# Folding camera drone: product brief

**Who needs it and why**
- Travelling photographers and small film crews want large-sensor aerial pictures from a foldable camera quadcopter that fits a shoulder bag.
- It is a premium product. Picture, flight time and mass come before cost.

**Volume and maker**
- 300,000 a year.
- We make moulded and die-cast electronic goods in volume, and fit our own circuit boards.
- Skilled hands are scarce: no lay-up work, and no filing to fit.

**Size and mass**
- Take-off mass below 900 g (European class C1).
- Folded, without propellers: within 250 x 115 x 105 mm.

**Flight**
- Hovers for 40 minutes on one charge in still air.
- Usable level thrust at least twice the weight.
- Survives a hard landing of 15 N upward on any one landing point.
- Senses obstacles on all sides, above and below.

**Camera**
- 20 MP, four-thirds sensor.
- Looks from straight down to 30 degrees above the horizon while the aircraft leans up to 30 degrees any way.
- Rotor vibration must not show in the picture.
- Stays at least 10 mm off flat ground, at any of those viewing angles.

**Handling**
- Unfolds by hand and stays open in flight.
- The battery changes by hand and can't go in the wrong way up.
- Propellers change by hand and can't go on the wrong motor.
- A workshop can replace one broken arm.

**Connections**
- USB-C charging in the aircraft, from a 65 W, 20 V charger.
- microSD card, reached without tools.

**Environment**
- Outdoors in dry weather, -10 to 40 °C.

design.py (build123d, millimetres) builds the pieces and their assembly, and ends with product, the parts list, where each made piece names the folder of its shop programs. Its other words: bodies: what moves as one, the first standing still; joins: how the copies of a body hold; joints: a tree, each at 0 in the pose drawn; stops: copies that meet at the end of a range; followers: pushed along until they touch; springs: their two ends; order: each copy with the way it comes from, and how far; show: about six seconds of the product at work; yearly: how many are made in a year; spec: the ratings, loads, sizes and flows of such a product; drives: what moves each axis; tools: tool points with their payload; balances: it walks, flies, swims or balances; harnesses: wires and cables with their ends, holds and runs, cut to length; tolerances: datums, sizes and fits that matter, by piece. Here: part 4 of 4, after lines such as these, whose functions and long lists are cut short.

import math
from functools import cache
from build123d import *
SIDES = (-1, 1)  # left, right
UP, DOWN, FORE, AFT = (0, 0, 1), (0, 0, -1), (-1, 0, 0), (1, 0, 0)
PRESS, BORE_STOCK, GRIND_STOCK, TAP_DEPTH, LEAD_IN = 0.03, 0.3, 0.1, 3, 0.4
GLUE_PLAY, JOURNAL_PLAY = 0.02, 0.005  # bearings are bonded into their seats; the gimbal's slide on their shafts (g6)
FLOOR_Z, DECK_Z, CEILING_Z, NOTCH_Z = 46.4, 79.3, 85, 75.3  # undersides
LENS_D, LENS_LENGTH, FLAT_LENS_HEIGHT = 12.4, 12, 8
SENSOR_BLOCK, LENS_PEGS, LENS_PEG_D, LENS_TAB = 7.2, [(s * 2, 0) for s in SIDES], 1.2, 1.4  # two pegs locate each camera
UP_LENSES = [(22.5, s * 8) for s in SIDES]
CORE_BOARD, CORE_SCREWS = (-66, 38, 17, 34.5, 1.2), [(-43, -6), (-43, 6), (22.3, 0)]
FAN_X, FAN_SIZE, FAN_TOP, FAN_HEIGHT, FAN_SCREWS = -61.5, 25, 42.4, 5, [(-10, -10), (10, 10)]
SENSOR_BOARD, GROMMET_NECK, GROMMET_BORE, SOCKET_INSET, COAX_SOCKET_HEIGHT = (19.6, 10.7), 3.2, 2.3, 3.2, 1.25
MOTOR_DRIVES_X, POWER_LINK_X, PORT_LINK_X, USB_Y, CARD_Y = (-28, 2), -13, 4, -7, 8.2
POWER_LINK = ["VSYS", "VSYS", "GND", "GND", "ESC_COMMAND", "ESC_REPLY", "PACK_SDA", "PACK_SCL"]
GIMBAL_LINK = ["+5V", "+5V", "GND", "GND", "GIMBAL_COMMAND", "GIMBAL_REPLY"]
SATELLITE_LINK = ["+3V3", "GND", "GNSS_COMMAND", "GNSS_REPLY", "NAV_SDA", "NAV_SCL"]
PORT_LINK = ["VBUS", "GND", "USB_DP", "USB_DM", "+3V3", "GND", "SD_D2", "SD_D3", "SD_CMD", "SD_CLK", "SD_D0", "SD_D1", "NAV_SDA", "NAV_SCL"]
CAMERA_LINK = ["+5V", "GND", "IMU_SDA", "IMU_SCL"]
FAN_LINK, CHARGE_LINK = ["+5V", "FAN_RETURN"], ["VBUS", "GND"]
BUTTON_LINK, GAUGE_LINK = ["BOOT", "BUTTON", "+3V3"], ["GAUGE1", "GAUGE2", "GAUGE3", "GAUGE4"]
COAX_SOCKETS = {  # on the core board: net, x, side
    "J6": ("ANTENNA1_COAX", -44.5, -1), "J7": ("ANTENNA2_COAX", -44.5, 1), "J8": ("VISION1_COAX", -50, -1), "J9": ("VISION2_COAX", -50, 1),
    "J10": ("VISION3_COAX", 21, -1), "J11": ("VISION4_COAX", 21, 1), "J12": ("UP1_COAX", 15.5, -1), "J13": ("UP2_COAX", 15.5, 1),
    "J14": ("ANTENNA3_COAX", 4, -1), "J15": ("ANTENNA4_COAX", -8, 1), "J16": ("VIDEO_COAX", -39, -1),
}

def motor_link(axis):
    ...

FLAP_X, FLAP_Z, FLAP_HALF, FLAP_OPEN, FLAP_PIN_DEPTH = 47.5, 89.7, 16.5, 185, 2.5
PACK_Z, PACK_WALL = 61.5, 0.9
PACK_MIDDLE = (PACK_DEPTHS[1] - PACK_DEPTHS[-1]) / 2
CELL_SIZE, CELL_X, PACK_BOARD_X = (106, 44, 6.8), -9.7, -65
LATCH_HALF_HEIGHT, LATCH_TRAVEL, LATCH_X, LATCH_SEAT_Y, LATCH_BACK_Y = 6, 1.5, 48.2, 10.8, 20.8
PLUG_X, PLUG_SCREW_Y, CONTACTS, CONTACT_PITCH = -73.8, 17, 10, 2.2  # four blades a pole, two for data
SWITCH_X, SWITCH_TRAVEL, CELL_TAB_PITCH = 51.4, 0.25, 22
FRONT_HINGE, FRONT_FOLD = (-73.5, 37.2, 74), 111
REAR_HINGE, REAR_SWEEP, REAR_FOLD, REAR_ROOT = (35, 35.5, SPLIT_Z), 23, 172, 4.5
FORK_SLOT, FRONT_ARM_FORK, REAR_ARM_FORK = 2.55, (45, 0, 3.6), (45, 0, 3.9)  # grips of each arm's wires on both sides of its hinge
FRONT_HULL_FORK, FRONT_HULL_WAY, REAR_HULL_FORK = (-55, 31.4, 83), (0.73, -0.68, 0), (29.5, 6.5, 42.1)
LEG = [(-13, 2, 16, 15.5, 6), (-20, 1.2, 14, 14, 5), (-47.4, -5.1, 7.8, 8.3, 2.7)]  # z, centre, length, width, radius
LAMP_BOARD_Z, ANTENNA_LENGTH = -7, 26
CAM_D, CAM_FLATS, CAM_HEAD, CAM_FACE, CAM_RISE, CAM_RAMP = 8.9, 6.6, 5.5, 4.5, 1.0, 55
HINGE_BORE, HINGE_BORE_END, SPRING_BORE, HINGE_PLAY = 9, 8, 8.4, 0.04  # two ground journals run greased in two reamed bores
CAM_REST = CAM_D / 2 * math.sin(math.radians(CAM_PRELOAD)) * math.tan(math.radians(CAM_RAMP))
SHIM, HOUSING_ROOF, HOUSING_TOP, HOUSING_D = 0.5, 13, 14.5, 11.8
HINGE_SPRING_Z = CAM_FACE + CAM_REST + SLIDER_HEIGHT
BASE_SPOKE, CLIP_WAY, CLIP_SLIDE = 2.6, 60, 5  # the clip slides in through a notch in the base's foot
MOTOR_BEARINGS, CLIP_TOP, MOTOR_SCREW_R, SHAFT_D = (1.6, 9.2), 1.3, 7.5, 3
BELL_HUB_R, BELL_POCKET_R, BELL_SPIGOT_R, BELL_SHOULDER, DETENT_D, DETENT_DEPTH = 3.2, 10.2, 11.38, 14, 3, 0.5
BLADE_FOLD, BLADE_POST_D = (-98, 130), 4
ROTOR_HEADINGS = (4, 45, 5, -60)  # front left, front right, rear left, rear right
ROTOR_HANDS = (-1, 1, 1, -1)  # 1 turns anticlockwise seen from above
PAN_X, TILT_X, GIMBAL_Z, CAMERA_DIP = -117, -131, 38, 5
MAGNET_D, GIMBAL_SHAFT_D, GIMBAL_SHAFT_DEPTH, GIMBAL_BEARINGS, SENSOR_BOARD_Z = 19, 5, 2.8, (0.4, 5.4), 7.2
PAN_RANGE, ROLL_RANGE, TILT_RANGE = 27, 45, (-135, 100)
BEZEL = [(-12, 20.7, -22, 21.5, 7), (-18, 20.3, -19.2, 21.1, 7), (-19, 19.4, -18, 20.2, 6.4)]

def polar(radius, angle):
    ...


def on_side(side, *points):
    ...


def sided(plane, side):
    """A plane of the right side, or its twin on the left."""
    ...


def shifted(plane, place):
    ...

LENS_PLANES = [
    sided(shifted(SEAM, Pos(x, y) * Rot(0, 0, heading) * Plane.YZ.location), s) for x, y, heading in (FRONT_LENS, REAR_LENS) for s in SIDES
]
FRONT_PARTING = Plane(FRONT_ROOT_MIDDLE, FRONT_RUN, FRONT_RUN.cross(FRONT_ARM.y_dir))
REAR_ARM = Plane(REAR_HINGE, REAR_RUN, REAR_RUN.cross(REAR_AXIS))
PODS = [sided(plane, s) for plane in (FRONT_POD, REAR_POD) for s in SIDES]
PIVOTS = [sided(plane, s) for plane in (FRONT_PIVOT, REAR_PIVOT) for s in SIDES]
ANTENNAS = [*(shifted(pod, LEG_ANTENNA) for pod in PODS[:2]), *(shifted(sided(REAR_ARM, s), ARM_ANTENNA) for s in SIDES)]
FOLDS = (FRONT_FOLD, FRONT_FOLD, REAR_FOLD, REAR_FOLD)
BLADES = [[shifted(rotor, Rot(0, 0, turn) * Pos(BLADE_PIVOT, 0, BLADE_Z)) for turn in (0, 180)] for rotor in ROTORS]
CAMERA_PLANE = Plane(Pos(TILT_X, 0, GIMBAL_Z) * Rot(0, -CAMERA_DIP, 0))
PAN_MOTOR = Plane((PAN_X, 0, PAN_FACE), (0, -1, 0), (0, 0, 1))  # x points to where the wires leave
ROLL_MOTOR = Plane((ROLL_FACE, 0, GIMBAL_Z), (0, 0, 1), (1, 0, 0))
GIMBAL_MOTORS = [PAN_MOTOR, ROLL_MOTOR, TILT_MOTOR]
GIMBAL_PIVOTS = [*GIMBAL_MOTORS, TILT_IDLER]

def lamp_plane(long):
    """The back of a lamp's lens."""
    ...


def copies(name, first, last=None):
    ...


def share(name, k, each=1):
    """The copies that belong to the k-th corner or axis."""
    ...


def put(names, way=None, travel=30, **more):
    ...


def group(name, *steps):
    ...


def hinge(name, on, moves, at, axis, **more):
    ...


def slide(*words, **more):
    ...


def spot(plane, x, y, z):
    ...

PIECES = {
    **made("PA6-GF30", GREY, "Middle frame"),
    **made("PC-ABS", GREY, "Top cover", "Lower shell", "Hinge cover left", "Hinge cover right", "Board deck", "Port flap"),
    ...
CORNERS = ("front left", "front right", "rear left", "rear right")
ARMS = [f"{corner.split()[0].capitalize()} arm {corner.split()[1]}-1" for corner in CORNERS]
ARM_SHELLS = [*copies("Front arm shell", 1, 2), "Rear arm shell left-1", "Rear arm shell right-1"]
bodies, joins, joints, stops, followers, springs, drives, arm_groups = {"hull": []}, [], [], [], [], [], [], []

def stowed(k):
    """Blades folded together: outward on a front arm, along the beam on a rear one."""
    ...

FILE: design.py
for k, corner in enumerate(CORNERS):
    (end, side), front, n = corner.capitalize().split(), k < 2, k + 1
    hand, axis, pivot = "ccw" if ROTOR_HANDS[k] > 0 else "cw", PODS[k].z_dir, PIVOTS[k]
    arm, shell, root_cover = ARMS[k], ARM_SHELLS[k], f"Root cover {side}-1"
    housing, cam, lens, leg = (f"{end} {name}-{k % 2 + 1}" for name in ("hinge housing", "hinge cam", "lamp lens", "leg" if front else "foot"))
    base, stator, rotor, shaft = (f"Motor {name}-{n}" for name in ("base", "stator", "rotor", "shaft"))
    bell, stem = f"Motor bell {hand}-{k // 2 + 1}", f"{end} hinge shaft-{k % 2 + 1}"
    spring, shim, washer = (f"Hinge {name}-{n}" for name in ("spring", "shim", "washer"))
    inner, outer = share("Motor bearing inner", k, 2), share("Motor bearing outer", k, 2)
    hub, blades, rivets = f"Propeller hub {hand}-{k // 2 + 1}", share(f"Propeller blade {hand}", k // 2, 2), share("Blade rivet", k, 2)
    motor_screws, leg_screws = share("Motor screw with thread lock", k, 3), share("Leg screw", k, 2)
    aerial, extras = f"Antenna-{n}", [f"Arm screw with nylon patch-{n}"] if front else [f"Root pin-{k - 1}", root_cover, f"Root screw-{k - 1}"]

    bodies[f"{corner} arm"] = [arm, shell, leg, lens, aerial, base, stator, stem, shim, washer, f"Lamp board-{n}", f"Lamp screw-{n}", *outer, *motor_screws, *leg_screws, *extras]
    bodies[f"{corner} cam"] = [cam]
    bodies[f"{corner} rotor"] = [rotor, bell, shaft, hub, f"Shaft shim-{n}", f"Shaft clip-{n}", f"Propeller spring-{n}", f"Hub cap-{n}", *inner, *rivets]
    joins += [[arm, shell, "weld"], [lens, leg, "glue"], [stator, base, "glue"], [rotor, bell, "glue"], [shaft, bell, "press"], [stem, washer, "stake"]]
    joins.append([hub, bell, "snap"])  # a sprung bayonet with detents, in which nothing bends
    joins += [[ring, shaft, "press"] for ring in inner]  # a js5 push fit, located by the bell and the clip
    joins += [*([ring, base, "glue"] for ring in outer), *([rivet, f"Hub cap-{n}", "stake"] for rivet in rivets)]
    joins += [[aerial, leg if front else arm, "glue"], [stem, arm if front else shell, "press"], [f"Propeller spring-{n}", bell, "press"]]
    joins += [] if front else [[extras[0], shell, "press"]]

    stow = {**stowed(k), **stowed(k + 2), f"{CORNERS[k + 2]} fold": REAR_FOLD} if front else stowed(k)  # the rear arms fold first
    joints += [
        hinge(f"{corner} fold", "hull", f"{corner} arm", pivot.origin, pivot.z_dir * -SIDES[k % 2], range=[0, FOLDS[k]], holds_by=[cam, stem], after=stow, lifted=True),
        slide(f"{corner} cam lift", "hull", f"{corner} cam", pivot.offset(CAM_FACE).origin, pivot.z_dir, range=[0, round(CAM_RISE - CAM_REST, 2)]),
        hinge(f"{corner} rotor", f"{corner} arm", f"{corner} rotor", PODS[k].origin, axis),
    ]
    for b, (blade, plane) in enumerate(zip(blades, BLADES[k]), 1):
        bodies[f"{corner} blade {b}"] = [blade]  # it swings freely, and spinning throws it outward
        joints.append(hinge(f"{corner} blade {b}", f"{corner} rotor", f"{corner} blade {b}", plane.origin, axis, range=sorted(ROTOR_HANDS[k] * end for end in BLADE_FOLD), holds_by="load"))
    stops += [{"joint": f"{corner} fold", "at": at, "between": [stem, housing]} for at in (0, FOLDS[k])]
    followers.append({"joint": f"{corner} cam lift", "between": [cam, stem], "toward": -1})
    springs.append({"copy": spring, "from": ["hull", spot(pivot, 0, 0, HOUSING_ROOF)], "to": [f"{corner} cam", spot(pivot, 0, 0, HINGE_SPRING_Z)]})
    drives.append({"joint": f"{corner} rotor", "by": [stator, rotor], "rated": 0.06, "peak": 0.12, "speed": 48000})

    beam_up = axis if front else sided(REAR_ARM, SIDES[k % 2]).z_dir
    clip_way = shifted(PODS[k], Rot(0, 0, CLIP_WAY)).x_dir
    arm_groups += [
        group(f"{corner} bell", put(bell), put(shaft, axis), put(rotor, -axis), put(f"Propeller spring-{n}", axis)),
        group(  # a tube anvil backs the upper inner ring through the empty lower seat; the lower bearing is then pressed on against the shaft's tip
            f"{corner} motor", put(base), put([inner[1], outer[1]], axis), put(stator, axis), put(f"@{corner} bell", axis),
            put([inner[0], outer[0]], -axis), put(f"Shaft shim-{n}", -axis), put(f"Shaft clip-{n}", path=[list(clip_way * CLIP_SLIDE), list(axis * -20)]),
        ),
        group(f"{corner} hinge", put(housing), put(spring, -pivot.z_dir), put(cam, -pivot.z_dir), put(washer, pivot.z_dir), put(stem, -pivot.z_dir), put(shim, -pivot.z_dir)),
        group(f"{corner} leg", put(leg), put(lens, shifted(PODS[k], lamp_plane(front).location).z_dir), *([put(aerial, ANTENNAS[k].z_dir, 50)] if front else [])),
        group(
            f"{corner} arm", put(arm), *([] if front else [put(aerial, -beam_up)]),
            put(f"@{corner} motor", axis), put(motor_screws, -axis), put(f"Lamp board-{n}", -axis), put(f"Lamp screw-{n}", -axis),
            put(shell, -beam_up), put(f"@{corner} leg", -axis), put(leg_screws, -axis, 50),
            *([] if front else [put(f"@{corner} hinge", pivot.z_dir), *(put(name, beam_up) for name in extras)]),
        ),
        group(f"{corner} propeller", put(hub), put(blades, axis), put(f"Hub cap-{n}", axis), put(rivets, axis)),
    ]

# Gimbal: for each axis, the link with the ring, the link with the magnets, and their bodies
GIMBAL_LINKS = [
    ("Gimbal plate-1", "Pan arm-1", "hull", "pan arm"),
    ("Pan arm-1", "Roll fork-1", "pan arm", "fork"),
    ("Roll fork-1", "Camera housing-1", "fork", "camera"),
    ("Roll fork-1", "Camera housing-1", "fork", "camera"),
]
bodies["pan arm"] = ["Pan arm-1", "Pan arm cover-1", "Gimbal cap-1", *copies("Gimbal screw with nylon patch", 1, 2)]
bodies["fork"] = ["Roll fork-1", "Fork cover-1", *copies("Gimbal cap", 2, 3), *copies("Gimbal screw with nylon patch", 3, 4)]
bodies["camera"] = ["Camera housing-1", "Camera bezel-1", "Camera window-1", "Camera module-1", "Heat spreader-1", *copies("Camera screw with thread lock", 1, 2)]
gimbal_groups, axis_steps = [], []
for k, (ring_link, magnet_link, fixed, moving) in enumerate(GIMBAL_LINKS):
    base, shaft, stator, rotor = (f"Gimbal {name}-{k + 1}" for name in ("motor base", "shaft", "stator", "rotor"))
    axis, driven, sensor = GIMBAL_PIVOTS[k].z_dir, k < len(GIMBAL_MOTORS), f"Hall sensor board-{k + 1}"
    inner, outer = (share(f"Gimbal bearing {ring}", k, 2)[: 1 + driven] for ring in ("inner", "outer"))
    spacers, wave = copies("Bearing spacer", k + 1, k + 2 - driven), f"Wave washer-{k + 1}"
    bodies[fixed] += [base, *outer, *([stator, sensor, wave] if driven else ["Tilt stop ring-1"])]
    bodies[moving] += [shaft, *inner, *spacers, *([rotor] if driven else [])]
    joins += [[base, ring_link, "glue"], [shaft, magnet_link, "glue"], *([ring, base, "glue"] for ring in outer[:-1])]  # the outboard ring slides
    joins += [[stator, base, "glue"], [sensor, base, "glue"], [rotor, magnet_link, "glue"]] if driven else [["Tilt stop ring-1", base, "glue"]]
    winding = [put(sensor, -axis), put(stator, -axis)] if driven else [put("Tilt stop ring-1", -axis), put(shaft, axis), *(put(name, -axis) for name in spacers)]
    inboard = [put([inner[0], outer[0]], -axis), put(spacers, axis), put(wave, axis)] if driven else []
    gimbal_groups.append(group(f"gimbal base {k + 1}", put(base), *inboard, put([inner[-1], outer[-1]], axis), *winding))
    axis_steps.append([put(name, axis) for name in ([rotor, f"@gimbal base {k + 1}", shaft] if driven else [f"@gimbal base {k + 1}"])])
joints += [
    hinge("gimbal pan", "hull", "pan arm", PAN_MOTOR.origin, UP, range=[-PAN_RANGE, PAN_RANGE]),
    hinge("gimbal roll", "pan arm", "fork", ROLL_MOTOR.origin, AFT, range=[-ROLL_RANGE, ROLL_RANGE]),
    hinge("gimbal tilt", "fork", "camera", CAMERA_PLANE.origin, (0, 1, 0), range=[CAMERA_DIP + end for end in TILT_RANGE]),
]
for s, end, arm_side in zip(SIDES, TILT_RANGE, ("Pan arm cover-1", "Pan arm-1")):
    stops += [
        {"joint": "gimbal pan", "at": s * PAN_RANGE, "between": [arm_side, "Gimbal plate-1"]},
        {"joint": "gimbal roll", "at": s * ROLL_RANGE, "between": ["Roll fork-1", arm_side]},
        {"joint": "gimbal tilt", "at": CAMERA_DIP + end, "between": ["Camera housing-1", "Tilt stop ring-1"]},
    ]
drives += [
    {"joint": f"gimbal {name}", "by": [f"Gimbal stator-{n}", f"Gimbal rotor-{n}"], "rated": 0.007, "peak": 0.009, "speed": 100}
    for n, name in enumerate(("pan", "roll", "tilt"), 1)
]

# Battery and port flap
CELLS, SWITCH = copies("Pouch cell", 1, 4), ["Power switch-1", "Power switch plunger-1"]
bodies["battery"] = ["Battery tray-1", "Battery lid-1", *CELLS, *copies("Cell pad", 1, 4), "Battery board-1", "Gauge board-1", "Battery socket-1", "Power switch-1", *copies("Latch spring", 1, 2)]
bodies["button"] = ["Power button-1", "Power switch plunger-1"]
bodies["flap"] = ["Port flap-1", "Flap pad-1", *copies("Flap pin", 1, 2)]
joints += [
    slide(
        "battery", "hull", "battery", (0, 0, PACK_Z), AFT, range=[0, 125], comes_out=True, holds_by=["Battery latch-1", "Middle frame-1"],
        after={"rear right rotor": -ROTOR_HEADINGS[3], "left latch": LATCH_TRAVEL, "right latch": LATCH_TRAVEL},
    ),
    slide("power button", "battery", "button", (SWITCH_X + 4, 0, PACK_Z), FORE, range=[0, SWITCH_TRAVEL], holds_by=SWITCH),
    hinge("port flap", "hull", "flap", (FLAP_X, 0, FLAP_Z), (0, -1, 0), range=[0, FLAP_OPEN], holds_by=["Flap pad-1", "Board deck-1"]),
]
for n, (name, s) in enumerate(zip(("left latch", "right latch"), SIDES), 1):
    bodies[name] = [f"Battery latch-{n}"]
    joints.append(slide(name, "battery", name, (LATCH_X, s * LATCH_BACK_Y, PACK_Z), (0, -s, 0), range=[0, LATCH_TRAVEL]))
    springs.append({"copy": f"Latch spring-{n}", "from": ["battery", [LATCH_X, s * LATCH_SEAT_Y, PACK_Z]], "to": [name, [LATCH_X, s * LATCH_BACK_Y, PACK_Z]]})

BELLY_FITTINGS = [*copies("Belly pad", 1, 2), "Lamp window-1", *copies("Rangefinder window", 1, 2)]
CORE_UNITS = ["Processor-1", "Landing lamp-1", "Rangefinder-1", *copies("Downward vision camera", 1, 2)]
joins += [
    *([name, "Belly heat sink-1", "glue"] for name in [*BELLY_FITTINGS, "Thermal pad-1"]),  # adhesive film, and the gap pad's own tack
    *([name, "Core board-1", "solder"] for name in CORE_UNITS),
    *([name, "Front vision bracket-1", "glue"] for name in copies("Corner vision camera", 1, 2)),
    *([name, "Rear vision bracket-1", "glue"] for name in [*copies("Corner vision camera", 3, 4), *copies("Upward vision camera", 1, 2)]),
    *([name, "Battery board-1", "solder"] for name in [*CELLS, "Battery socket-1"]),  # each cell by the nickel strips welded to its tabs
    *([lower, upper, "glue"] for lower, upper in zip(CELLS, CELLS[1:])),
    *([f"Cell pad-{n + 1}", CELLS[-(n // 2)], "glue"] for n in range(4)),
    *([name, "Port flap-1", "glue"] for name in copies("Flap pin", 1, 2)),
    *([f"Gimbal cap-{n}", f"Gimbal motor base-{n + 1}", "glue"] for n in (1, 2, 3)),
    *([f"Catch pin-{n}", f"Gimbal damper-{n}", "press"] for n in (1, 2, 3, 4)),
    ["Patch antenna-1", "Satellite board-1", "solder"],
    ["Flap pad-1", "Port flap-1", "glue"],
    ["Top window-1", "Top cover-1", "glue"],  # tape that peels off for service
    ["Power switch-1", "Gauge board-1", "solder"],
    ["Gauge board-1", "Battery tray-1", "glue"],
    ["Battery lid-1", "Battery tray-1", "weld"],  # ultrasonic; a worn pack is changed whole
    ["Camera bezel-1", "Camera housing-1", "glue"],
    ["Camera window-1", "Camera bezel-1", "glue"],
]

AHEAD = -CAMERA_PLANE.x_dir
order = [
    *arm_groups,
    *gimbal_groups,
    group(
        "camera", put("Camera housing-1"), put("Heat spreader-1", AHEAD, 40), put("Camera module-1", AHEAD, 40),
        put(copies("Camera screw with thread lock", 1, 2), -AHEAD), put("Camera bezel-1", AHEAD), put("Camera window-1", AHEAD),
    ),
    group(
        "gimbal", put("Roll fork-1"), put("@camera", FORE, 50), *axis_steps[2], *axis_steps[3],
        put("Pan arm-1", AFT), *axis_steps[1], put("Gimbal plate-1", UP), *axis_steps[0],
        put("Gimbal cap-1", AFT), put("Gimbal cap-2", (0, 1, 0)), put("Gimbal cap-3", (0, -1, 0)),
        put("Fork cover-1", path=[[0, 0, 22], [0, 80, 0]]), put(copies("Gimbal screw with nylon patch", 3, 4), UP),
        put("Pan arm cover-1", path=[[0, -4.5, 0], [0, 0, -2.6], [0, -36, 0]]), put(copies("Gimbal screw with nylon patch", 1, 2), (0, -1, 0), 40),
        put(copies("Gimbal damper", 1, 4), UP), put(copies("Catch pin", 1, 4), DOWN, 13),
    ),
    group("core", put("Core board-1"), put(CORE_UNITS, DOWN)),
    group("belly", put("Belly heat sink-1"), put(BELLY_FITTINGS, DOWN), put("Thermal pad-1", UP)),
    group("satellite", put("Satellite board-1"), put("Patch antenna-1", UP), put(copies("Board grommet", 1, 4), UP), put(copies("Grommet sleeve", 1, 4), UP)),
    group("front vision", put("Front vision bracket-1"), *(put(f"Corner vision camera-{k + 1}", LENS_PLANES[k].z_dir) for k in (0, 1))),
    group(
        "rear vision", put("Rear vision bracket-1"), put(copies("Upward vision camera", 1, 2), UP),
        *(put(f"Corner vision camera-{k + 1}", LENS_PLANES[k].z_dir) for k in (2, 3)),
    ),
    group("flap", put("Port flap-1"), put("Flap pad-1", FORE)),
    group("deck", put("Board deck-1"), put("@flap", AFT), put("Flap pin-1", (0, -1, 0)), put("Flap pin-2", (0, 1, 0))),
    group(
        "cells", put(CELLS[0]), *(put(cell, UP) for cell in CELLS[1:]), put(copies("Cell pad", 3, 4), UP), put(copies("Cell pad", 1, 2), DOWN),
        put("Battery board-1", FORE), put("Battery socket-1", FORE),
    ),
    group("gauge", put("Gauge board-1"), put(SWITCH, AFT)),
    *(group(f"latch {n}", put(f"Battery latch-{n}"), put(f"Latch spring-{n}", (0, -s, 0))) for n, s in enumerate(SIDES, 1)),
    group(
        "battery", put("Battery tray-1"), put("@cells", UP), put("@gauge", UP), put("Power button-1", UP),
        put("@latch 1", UP), put("@latch 2", UP), put("Battery lid-1", UP),
    ),
]
airframe_steps = [
    put("Middle frame-1"),
    *(put(f"@{CORNERS[k]} arm", PODS[k].x_dir, 40) for k in (0, 1)),
    *(put(f"@{CORNERS[k]} hinge", PIVOTS[k].z_dir) for k in (0, 1)),
    put(copies("Hinge screw", 1, 6), UP),
    *(put(f"Arm screw with nylon patch-{k + 1}", -PIVOTS[k].z_dir, 12) for k in (0, 1)),
    put("Hinge cover left-1", (0, -1, -0.2)), put("Cover screw-5", (0, -1, 0), 16),
    put("Hinge cover right-1", (0, 1, -0.2)), put("Cover screw-6", (0, 1, 0), 16),
    *(put(f"@{CORNERS[k]} arm", DOWN, 40) for k in (2, 3)),
    put(copies("Hinge screw", 7, 10), DOWN),
    put("@gimbal", DOWN, 70), put(copies("Catch washer", 1, 4), UP), put(copies("Catch screw with nylon patch", 1, 4), UP),
    put("Battery plug-1", UP, 40), put(copies("Plug screw", 1, 2), UP, 40),
    put("@deck", UP), put(copies("Deck screw", 1, 4), UP),
    put("Power board-1", UP), put(copies("Board screw", 4, 7), UP),
    put("Port board-1", path=[[-0.8, 0, 0], [0, 0, 30]]), put(copies("Board screw", 8, 9), UP),
    put("Fan-1", DOWN), put(copies("Fan screw", 1, 2), DOWN),
    put("Gimbal board-1", UP), put(copies("Board screw", 10, 11), UP),
    put("@front vision", UP), put("@rear vision", UP), put(copies("Bracket screw", 1, 4), UP),
    put("@core", DOWN), put(copies("Board screw", 1, 3), DOWN),
    put("@satellite", UP), put(copies("Grommet screw", 1, 4), UP),
    put("Lower shell-1", DOWN), put("@belly", DOWN), put(copies("Belly screw", 1, 6), DOWN),
    put("Top cover-1", UP), put(copies("Cover screw", 1, 2), DOWN, 70), put(copies("Cover screw", 3, 4), UP), put("Top window-1", UP),
    *(
        put(f"@{corner} propeller", pod.z_dir, turn={"at": list(pod.origin), "axis": list(pod.z_dir), "angle": 27 * hand})
        for corner, pod, hand in zip(CORNERS, PODS, ROTOR_HANDS)
    ),
]
order += [  # in use the battery is pushed into the aircraft; here the aircraft slides over it
    group("aircraft", *airframe_steps),
    put("@battery"),
    put("@aircraft", FORE, 130, aside={f"Battery latch-{n}": [0, -s * LATCH_TRAVEL, 0] for n, s in enumerate(SIDES, 1)}),
]


def spinning(turns):
    return {f"{corner} rotor": 360 * turns * hand for corner, hand in zip(CORNERS, ROTOR_HANDS)}


def stowing(turns, part):
    return {joint: spinning(turns).get(joint, 0) + part * angle for k in range(4) for joint, angle in stowed(k).items()}


def folding(end, angle):
    return {f"{end} {side} fold": angle for side in ("left", "right")}


# Wiring
#   VBAT   15.4 V          7.5 A in hover, 19 A at the drives' rating, 30 A for seconds: cells > 40 A fuse > cut-off transistors in the
#                          plus lead, which the monitor opens at 34 A > blade plug > power board
#   VSYS   15.4 V, 1.5 A   1.75 A on a low pack: 2.5 A fuse on the power board > core board
#   VBUS   20 V, 3.25 A    USB-C, asked for by the port board > charger on the power board > VBAT
#   +5V    2 A             converter on the core board > gimbal board, camera, fan, landing lamp
#   +3V3   2 A each        converters on the core and power boards > controllers, radio, vision cameras, satellite and port boards
#   +1V0   8 A             converter on the core board > processor and memory
#   rotor motors           5 A, 10 A peak: bridges on the power board, whose shunts trip at 12.5 A; three wires through each hinge shaft
#   arm lamps              +3V3 through a transistor at each motor's controller, two wires beside the phases
#   gimbal motors          bridges on the gimbal board; phases and Hall signals pass the hollow shafts with the camera's wires
#   fan                    a transistor on the core board
#   cameras, antennas      one coaxial cable each to the core board
#   compass                on the port board, 65 mm behind the battery leads
#   power button           boots the battery's monitor from the lowest cell; its transistors cut every drive
#   gimbal stators         their three short winding ends go to pads of the Hall board, and aren't drawn
FORK_WAY = [(-84.2, 2.8, 48), (-84.2, 1.5, 41), *((x, y, GIMBAL_Z) for x, y in ((-87, 0.8), (-97, 0.8), (-100.6, 4), (-100.8, 17), (-106.5, 27)))]
FINE, LINK, FEED = "AWG36 PTFE", "AWG32 PTFE", "AWG28 PTFE"
COAX, TWISTED_PAIR = {"kind": "micro coax", "d": 0.64}, {"kind": "2x0.035 twisted pair", "d": 1.1}


def on_board(name, ref, **more):
    return {"board": f"{name} board-1", "ref": ref, **more}


def lead(copy, at, out, **more):
    return {"on": copy, "by": "lead", "at": list(at), "out": list(out), **more}


def tape(copy, at, along, **more):
    return {"by": "tape", "on": copy, "at": list(at), "along": list(along), **more}


def pinched(copy, at, along, **more):
    return {"by": copy, "at": list(at), "along": list(along), **more}


def flank_tapes(side, x, bundle, **more):
    """Two strips that keep a cable on the flank, clear of the battery."""
    return {name: tape("Middle frame-1", (x, side * (wall - bundle / 2), z), DOWN, **more) for name, wall, z in (("high", 27.8, 73), ("low", 27.2, 57))}


def downward(side, x, socket_x, length=33):
    """Down the flank, through the floor, and in under the core board's edge."""
    return ["high", 16, "low", length, *on_side(side, (x, 24.9, FLOOR_Z), ((x + socket_x) / 2, 24.4, 39), (socket_x, 22.6, 34.2))]


def colour(net):
    return "black" if net == "GND" else "red" if net[0] == "+" or net in ("VSYS", "VBUS") else "grey"


def link(name, nets, first, second, amps, way, holds):
    """Pin to pin between two sockets; the USB pair is twisted."""
    wires, pair = [], []
    for n, net in enumerate(nets, 1):
        if net.startswith("USB_"):
            pair.append([net, str(n), str(n), "white" if pair else "green", 0.02])
        else:
            load = 0.02 if colour(net) == "grey" else amps
            wires.append([net, f"a.{n}", f"b.{n}", f"{FEED if load > 0.5 else LINK} {colour(net)}", load])
    cables = [{**TWISTED_PAIR, "from": "a", "to": "b", "cores": pair}] if pair else []
    return {"name": name, "after": "@satellite", "ends": {"a": first, "b": second}, "holds": holds, "runs": [["a", *way, "b"]], "wires": wires, "cables": cables}


def gauge_link(name, nets, side, ref, pack_ref):
    """From the pack's tail to its nose, in the groove between two cells' edges."""
    groove, z = CELL_SIZE[1] / 2 - 0.3, PACK_Z + PACK_MIDDLE + CELL_SIZE[2]
    return {
        "name": name, "after": "@gauge", "ends": {"gauge": on_board("Gauge", ref, out=AFT), "board": on_board("Battery", pack_ref, out=AFT)},
        "holds": {"cells": tape("Pouch cell-3", (0, side * groove, z), FORE)},
        "runs": [["gauge", 70, *on_side(side, (53.4, 11, 66), (51, 16, z), (45, 21.3, z)), "cells", 68, [-55, side * groove, z], "board"]],
        "wires": [[net, f"gauge.{n}", f"board.{n}", f"{FINE} {shade}", 0.01] for n, (net, shade) in enumerate(zip(nets, ("black", "grey", "red", "white")), 1)],
    }


def board_link(name, nets, ref, core_ref, amps, way, side, x, socket_x, length):
    """Taped into the bare frame, and plugged in once the boards are there."""
    holds = flank_tapes(side, x, 0.77 * math.sqrt(len(nets)))
    ends = on_board(name, ref, after="@satellite"), on_board("Core", core_ref, after="@core")
    return link(f"{name} link", nets, *ends, amps, [*way, *downward(side, x, socket_x, length)], holds) | {"after": "Middle frame-1"}


def gimbal_wires(axis, first_pin=1):
    nets = zip(motor_link(axis.upper()), motor_link("MOTOR"))
    return [[a if a == b else f"{a}>{b}", f"board.{first_pin + n}", f"{axis}.{n + 1}", f"{LINK} black", 0.25 if n < 3 else 0.01] for n, (a, b) in enumerate(nets)]


def hall_pads(k):
    return {"board": f"Hall sensor board-{k + 1}", "ref": "J1", "out": list(GIMBAL_MOTORS[k].z_dir)}


def coax_plug(ref, **more):
    _, x, side = COAX_SOCKETS[ref]
    mouth = [x, side * (CORE_BOARD[2] - SOCKET_INSET), CORE_BOARD[3] - COAX_SOCKET_HEIGHT]
    return lead("Core board-1", mouth, DOWN, by="U.FL", exit=[0, side, 0], keyed="length", **more)


def camera_cable(name, camera, way, x, ref, **holds):
    _, socket_x, side = COAX_SOCKETS[ref]
    return {
        "name": name, "after": "Middle frame-1", "holds": holds | flank_tapes(side, x, COAX["d"]),
        "ends": {"camera": camera | {"by": "U.FL", "keyed": "length", "after": "Bracket screw-4"}, "core": coax_plug(ref, after="@core")},
        "runs": [["camera", *way, *downward(side, x, socket_x), "core"]], "cables": [{**COAX, "from": "camera", "to": "core", "amps": 0.06}],
    }


harnesses = []
for k, corner in enumerate(CORNERS):
    s, front, pod, pivot, tag = SIDES[k % 2], k < 2, PODS[k], PIVOTS[k], f"M{k + 1}_"
    beam_plane, drive_x = sided(FRONT_PARTING if front else REAR_ARM, s), MOTOR_DRIVES_X[k // 2]
    stem, socket = [spot(pivot, 0, 0, z) for z in (-4, 5, 14)], ("J6", "J7", "J14", "J15")[k]
    socket_x = COAX_SOCKETS[socket][1]
    arm_harness = {
        "name": f"{corner.capitalize()} arm",
        "after": f"Lamp screw-{k + 1}",
        "ends": {
            "motor": lead(f"Motor stator-{k + 1}", spot(pod, -MOTOR_SCREW_R, 0, 3), -pod.z_dir, row=list(pod.y_dir), pitch=1.25),
            "lamp": {"board": f"Lamp board-{k + 1}", "ref": "J1", "out": list(pod.z_dir), "fitted_in_place": True},
            "drive": on_board("Power", f"J{k + 2}", out=UP, after="Power board-1", fitted_in_place=True),
            "antenna": lead(f"Antenna-{k + 1}", spot(ANTENNAS[k], 0, 0, ANTENNA_LENGTH), ANTENNAS[k].z_dir, by="solder", fitted_in_place=True),
            "radio": coax_plug(socket, after="@core", fitted_in_place=True),
        },
        "holds": {
            "tip": tape(ARMS[k], spot(beam_plane, 93 if front else 85, 0, 3.1), beam_plane.x_dir),
            "root": pinched(ARMS[k], spot(beam_plane, *(FRONT_ARM_FORK if front else REAR_ARM_FORK)), beam_plane.x_dir),
        },
        "runs": [
            ["motor", 52 if front else 44, spot(pod, -7.5, 0, -1.5), spot(pod, -12, 0, -5.5), "tip"],
            ["lamp", 55 if front else 47, spot(pod, -3, -3, -3.8), spot(pod, -8, -2.4, -5.6), spot(pod, -13, -1.8, -6), "tip"],
            ["tip", 49 if front else 41, "root"],
        ],
        "wires": [
            *([tag + phase, f"drive.{2 * n + 1}", f"motor.{n + 1}", f"AWG22 PTFE {shade}", 5] for n, (phase, shade) in enumerate(zip("UVW", ("black", "grey", "white")))),
            [f"{tag}LAMP>LAMP", "drive.2", "lamp.1", f"{LINK} red", 0.02],
            ["GND", "drive.4", "lamp.2", f"{LINK} black", 0.02],
        ],
        "cables": [{**COAX, "from": "antenna", "to": "radio", "amps": 0.1}],
    }
    if front:
        arm_harness["holds"]["hull"] = pinched("Middle frame-1", *on_side(s, FRONT_HULL_FORK, FRONT_HULL_WAY), after="Hinge screw-10")
        arm_harness["holds"] |= flank_tapes(s, -48.5, COAX["d"], after="Hinge screw-10")
        arm_harness["runs"] += [
            ["root", 100, spot(beam_plane, 14, 0, -1), spot(beam_plane, 4, 0, -3), *stem, *on_side(s, (-69, 37.5, 92), (-60, 36, 87)), "hull"],
            ["hull", 33, *on_side(s, (-44, 25, 86), (drive_x - 5, 21.5, 90.5)), "drive"],
            ["hull", 17, *on_side(s, (-48.5, 27.4, 81)), *downward(s, -48.5, socket_x), "radio"],
            ["antenna", 76, *(spot(pod, *at) for at in ((-1, -2, -13), (5, 0, -12), (3, 5.5, -11), (-4, 5, -9), (-12, 1.8, -7.5))), "tip"],
        ]
    else:
        arm_harness["holds"]["hull"] = pinched("Middle frame-1", *on_side(s, REAR_HULL_FORK), FORE, after="Hinge screw-10")
        arm_harness["holds"] |= flank_tapes(s, 7.5, 2.6, after="Hinge screw-10")
        arm_harness["runs"] += [
            ["root", 95, spot(beam_plane, 12, s * 2.4, 0.5), spot(beam_plane, 3, s * 2.6, 0), *stem, *on_side(s, (43, 12, 42), (37, 6.7, 42)), "hull"],
            ["hull", 45, *on_side(s, (16, 12, 42), (8, 21, 43), (7.5, 24.8, 49)), "low", 16, "high"],
            ["high", 25, *on_side(s, (7.5, 26, 84), (drive_x + 2.5, 22.5, 89)), "drive"],
            ["hull", 50 if s < 0 else 60, *on_side(s, (14, 8, 42), (socket_x + 3, 15, 41), (socket_x, 23, 37.5)), "radio"],
            ["antenna", 23, "root"],
        ]
    harnesses.append(arm_harness)

    lens, name = LENS_PLANES[k], f"{corner.capitalize()} vision camera"
    flank = -1 if front else 1
    camera_end = lead(f"Corner vision camera-{k + 1}", spot(lens, 1.5 * flank, s * SENSOR_BLOCK / 2, 1.8 - LENS_LENGTH), lens.y_dir * s, exit=list(lens.x_dir * flank))
    if front:
        way = [28, *on_side(s, (-115, 31, 89)), "bay", 60, *on_side(s, (-86, 28.5, 85), (-77, 24, 87.2), (-68, 23, 84), (-58, 26, 80.5))]
        harnesses.append(camera_cable(name, camera_end, way, -53, f"J{8 + k}", bay=tape("Middle frame-1", (-101, s * 27.4, 83), AFT)))
    else:
        harnesses.append(camera_cable(name, camera_end, [25, *on_side(s, (31, 28.5, 85), (24.5, 27.6, 80.5))], 21.6, f"J{8 + k}"))
        x, y = UP_LENSES[k - 2]
        camera_end = lead(f"Upward vision camera-{k - 1}", (x - SENSOR_BLOCK / 2, y, 86.9), FORE, exit=[0, s, 0])
        way = [30, *on_side(s, (19, 22, 86.3), (19.4, 26.6, 82))]
        harnesses.append(camera_cable(f"Upward {corner.split()[1]} vision camera", camera_end, way, 19.4, f"J{10 + k}"))

harnesses += [
    board_link("Power", POWER_LINK, "J6", "J1", 0.9, [15, [POWER_LINK_X, -26.2, 82.5]], -1, POWER_LINK_X, POWER_LINK_X, 29),
    board_link("Gimbal", GIMBAL_LINK, "J1", "J2", 0.6, [29, [-75, 28, 91.5], [-68, 26.2, 85]], 1, -63, -59, 29),
    board_link("Satellite", SATELLITE_LINK, "J1", "J3", 0.1, [35, [-73, -8, 87.5], [-70, -20, 83]], -1, -63, -60, 29),
    board_link("Port", PORT_LINK, "J1", "J4", 0.2, [33, [21, 9, 82.1], [19.5, 17, 82.1], [15.5, 24.5, 83]], 1, 13, PORT_LINK_X, 32),
    link("Fan lead", FAN_LINK, lead("Fan-1", (FAN_X - 11.5, 0, 41), FORE), on_board("Core", "J5"), 0.1, [16, [-75.4, 0, 37.5], [-73, 0, 33.6]], {}),
    {
        "name": "Battery leads",
        "after": "Power board-1",
        "ends": {
            "plug": lead("Battery plug-1", (PLUG_X - 0.5, 0, PACK_Z + 4), UP, by="solder", row=[0, 1, 0], pitch=4),
            "board": on_board("Power", "J1", out=FORE),
        },
        "runs": [["plug", 51, [-74, 0, 76], [-68, 0, 83.3], [-58, 0, 83.7], [-48, 0, 84], "board"]],
        "wires": [
            ["VBAT", "plug.2", "board.1", "AWG12 PTFE red", 19], ["GND", "plug.3", "board.2", "AWG12 PTFE black", 19],
            ["PACK_SDA", "plug.1", "board.3", f"{LINK} grey", 0.01], ["PACK_SCL", "plug.4", "board.4", f"{LINK} white", 0.01],
        ],
    },
    {
        "name": "Charge lead",
        "after": "Port board-1",
        "ends": {"port": on_board("Port", "J4", out=[-0.7, 0, -0.7]), "board": on_board("Power", "J7", out=AFT)},
        "runs": [["port", 19, [23, -3.6, 81.8], [18, -2.6, 82.3], "board"]],
        "wires": [[net, f"port.{n}", f"board.{n}", f"AWG24 PTFE {colour(net)}", 3.25] for n, net in enumerate(CHARGE_LINK, 1)],
    },
    gauge_link("Power button", BUTTON_LINK, 1, "J1", "J2"),
    gauge_link("Gauge lamps", GAUGE_LINK, -1, "J2", "J3"),
    {
        "name": "Pan motor",
        "after": "Gimbal board-1",
        "ends": {"pan": hall_pads(0), "board": on_board("Gimbal", "J2")},
        "runs": [["pan", 55, [-114.5, -8, 90], [-105, -13.5, 93.5], [-101, -21, 93.5], [-95, -27, 92.6], [-87, -28.5, 92.8], "board"]],
        "wires": gimbal_wires("pan"),
    },
    {
        "name": "Gimbal",
        "after": "@gimbal base 4",
        "ends": {
            "board": on_board("Gimbal", "J3", after="Gimbal board-1", fitted_in_place=True),
            "roll": {**hall_pads(1), "after": "Gimbal shaft-2"},
            "tilt": hall_pads(2),
            "camera": lead("Camera module-1", spot(CAMERA_PLANE, 8, 10, -10), AHEAD, row=UP, pitch=0.7),
            "core": coax_plug("J16", after="@core", fitted_in_place=True),
        },
        "holds": {
            "arm": tape("Pan arm-1", (-100, 0, 71.1), AFT, by="glue", after="Gimbal shaft-2"),
            "elbow": tape("Pan arm-1", (-84.6, 0, 59), DOWN, by="glue", after="Gimbal shaft-2"),
            **{name: tape("Roll fork-1", (-114, s * 32.5, GIMBAL_Z), FORE, by="glue") for name, s in zip(("left", "right"), SIDES)},
            "split": {"at": [-108, 0, 92.4], "along": list(AFT)},
            **flank_tapes(-1, -46.3, COAX["d"], after="@gimbal"),
        },
        "runs": [
            ["board", 9, "split", 47, [PAN_X + 2, 0, 90], [PAN_X, 0, 85], [PAN_X, 0, 75], [PAN_X + 5, 0, 71.4], "arm", 25, [-88, 0, 69], "elbow"],
            ["split", 85, *on_side(-1, (-100, 3, 88.5), (-86, 14, 88), (-75, 21, 87.5), (-58, 23, 84), (-48, 26, 81)), *downward(-1, -46.3, COAX_SOCKETS["J16"][1]), "core"],
            ["elbow", 17, [-84.4, 0, 50], "roll"],
            ["elbow", 75, *on_side(1, *FORK_WAY), "right", 13, "tilt"],
            ["elbow", 74, *on_side(-1, *FORK_WAY), "left"],
            ["left", 105, [-128, -32.5, GIMBAL_Z], [TILT_X, -29, GIMBAL_Z], [TILT_X, -18, GIMBAL_Z], *(spot(CAMERA_PLANE, -3, *polar(14.5, turn)) for turn in range(165, -45, -40)), "camera"],
        ],
        "wires": [
            *gimbal_wires("roll"), *gimbal_wires("tilt", 8),
            *([net, f"board.{15 + n}", f"camera.{n + 1}", f"{LINK} black", 0.3 if n < 2 else 0.01] for n, net in enumerate(CAMERA_LINK)),
        ],
        "cables": [{**COAX, "from": "camera", "to": "core", "amps": 0.01}],
    },
]
product = {
    "name": "Folding camera quadcopter drone",
    "yearly": 300000,
    "pieces": PIECES,
    "bodies": bodies,
    "joins": joins,
    "joints": joints,
    "stops": stops,
    "followers": followers,
    "springs": springs,
    "drives": drives,
    "order": order,
    "harnesses": harnesses,
    "tolerances": {
        "Gimbal shaft": {"features": [{"at": [(GIMBAL_SHAFT_D - JOURNAL_PLAY) / 2, 0, 4], "size": "h6"}]},
        **{f"{end} hinge shaft": {"features": [{"at": [(HINGE_BORE - HINGE_PLAY) / 2, 0, CAM_FACE - 1], "size": "h7"}]} for end in ("Front", "Rear")},
        "Motor shaft": {"features": [{"at": [(SHAFT_D + PRESS) / 2, 0, BELL_SHOULDER], "size": "h5"}]},
        **{f"Motor bell {hand}": {"features": [{"at": [0, 0, BELL_SHOULDER], "size": "H7"}]} for hand in ("ccw", "cw")},
    },
    "tools": [{"on": "Camera window-1", "at": spot(CAMERA_PLANE, BEZEL[-1][0] - 0.8, 0, 0), "payload_kg": 0}],  # it carries nothing but its camera
    "balances": True,
    "show": [
        {"move": {**spinning(2), "gimbal tilt": -85}, "seconds": 1, "steady": True},
        {"move": {**spinning(5), "gimbal tilt": 35, "gimbal pan": 25}, "seconds": 1.5, "steady": True},
        {"move": {**spinning(7), "gimbal tilt": 0, "gimbal pan": -25, "gimbal roll": 20}, "seconds": 1, "steady": True},
        {"move": {**spinning(8), "gimbal pan": 0, "gimbal roll": -30}, "seconds": 0.5, "steady": True},
        {"move": {**spinning(9), "gimbal roll": 0}, "seconds": 0.5, "steady": True},
        {"move": stowing(9, 1), "seconds": 0.6},
        {"move": folding("rear", REAR_FOLD), "seconds": 0.8},
        {"move": folding("front", FRONT_FOLD), "seconds": 0.8},
        {"move": folding("front", 0), "seconds": 0.6},
        {"move": folding("rear", 0), "seconds": 0.6},
        {"move": stowing(9, 0), "seconds": 0.5},
    ],
    "spec": {
        "grams": 895, "volts": 15.4, "watts": 115, "run_hours": 0.66, "celsius": [-10, 40], "use": "outdoor",
        "loads": [  # a rotor's full thrust, and a hard landing
            *({"on": f"Motor base-{k + 1}", "newtons": 7.3, "way": list(PODS[k].z_dir), "at": list(PODS[k].origin)} for k in (0, 2)),
            {"on": "Front leg-1", "newtons": 15, "way": list(UP), "at": spot(PODS[0], LEG[-1][1], 0, LEG[-1][0])},
        ],
    },
}
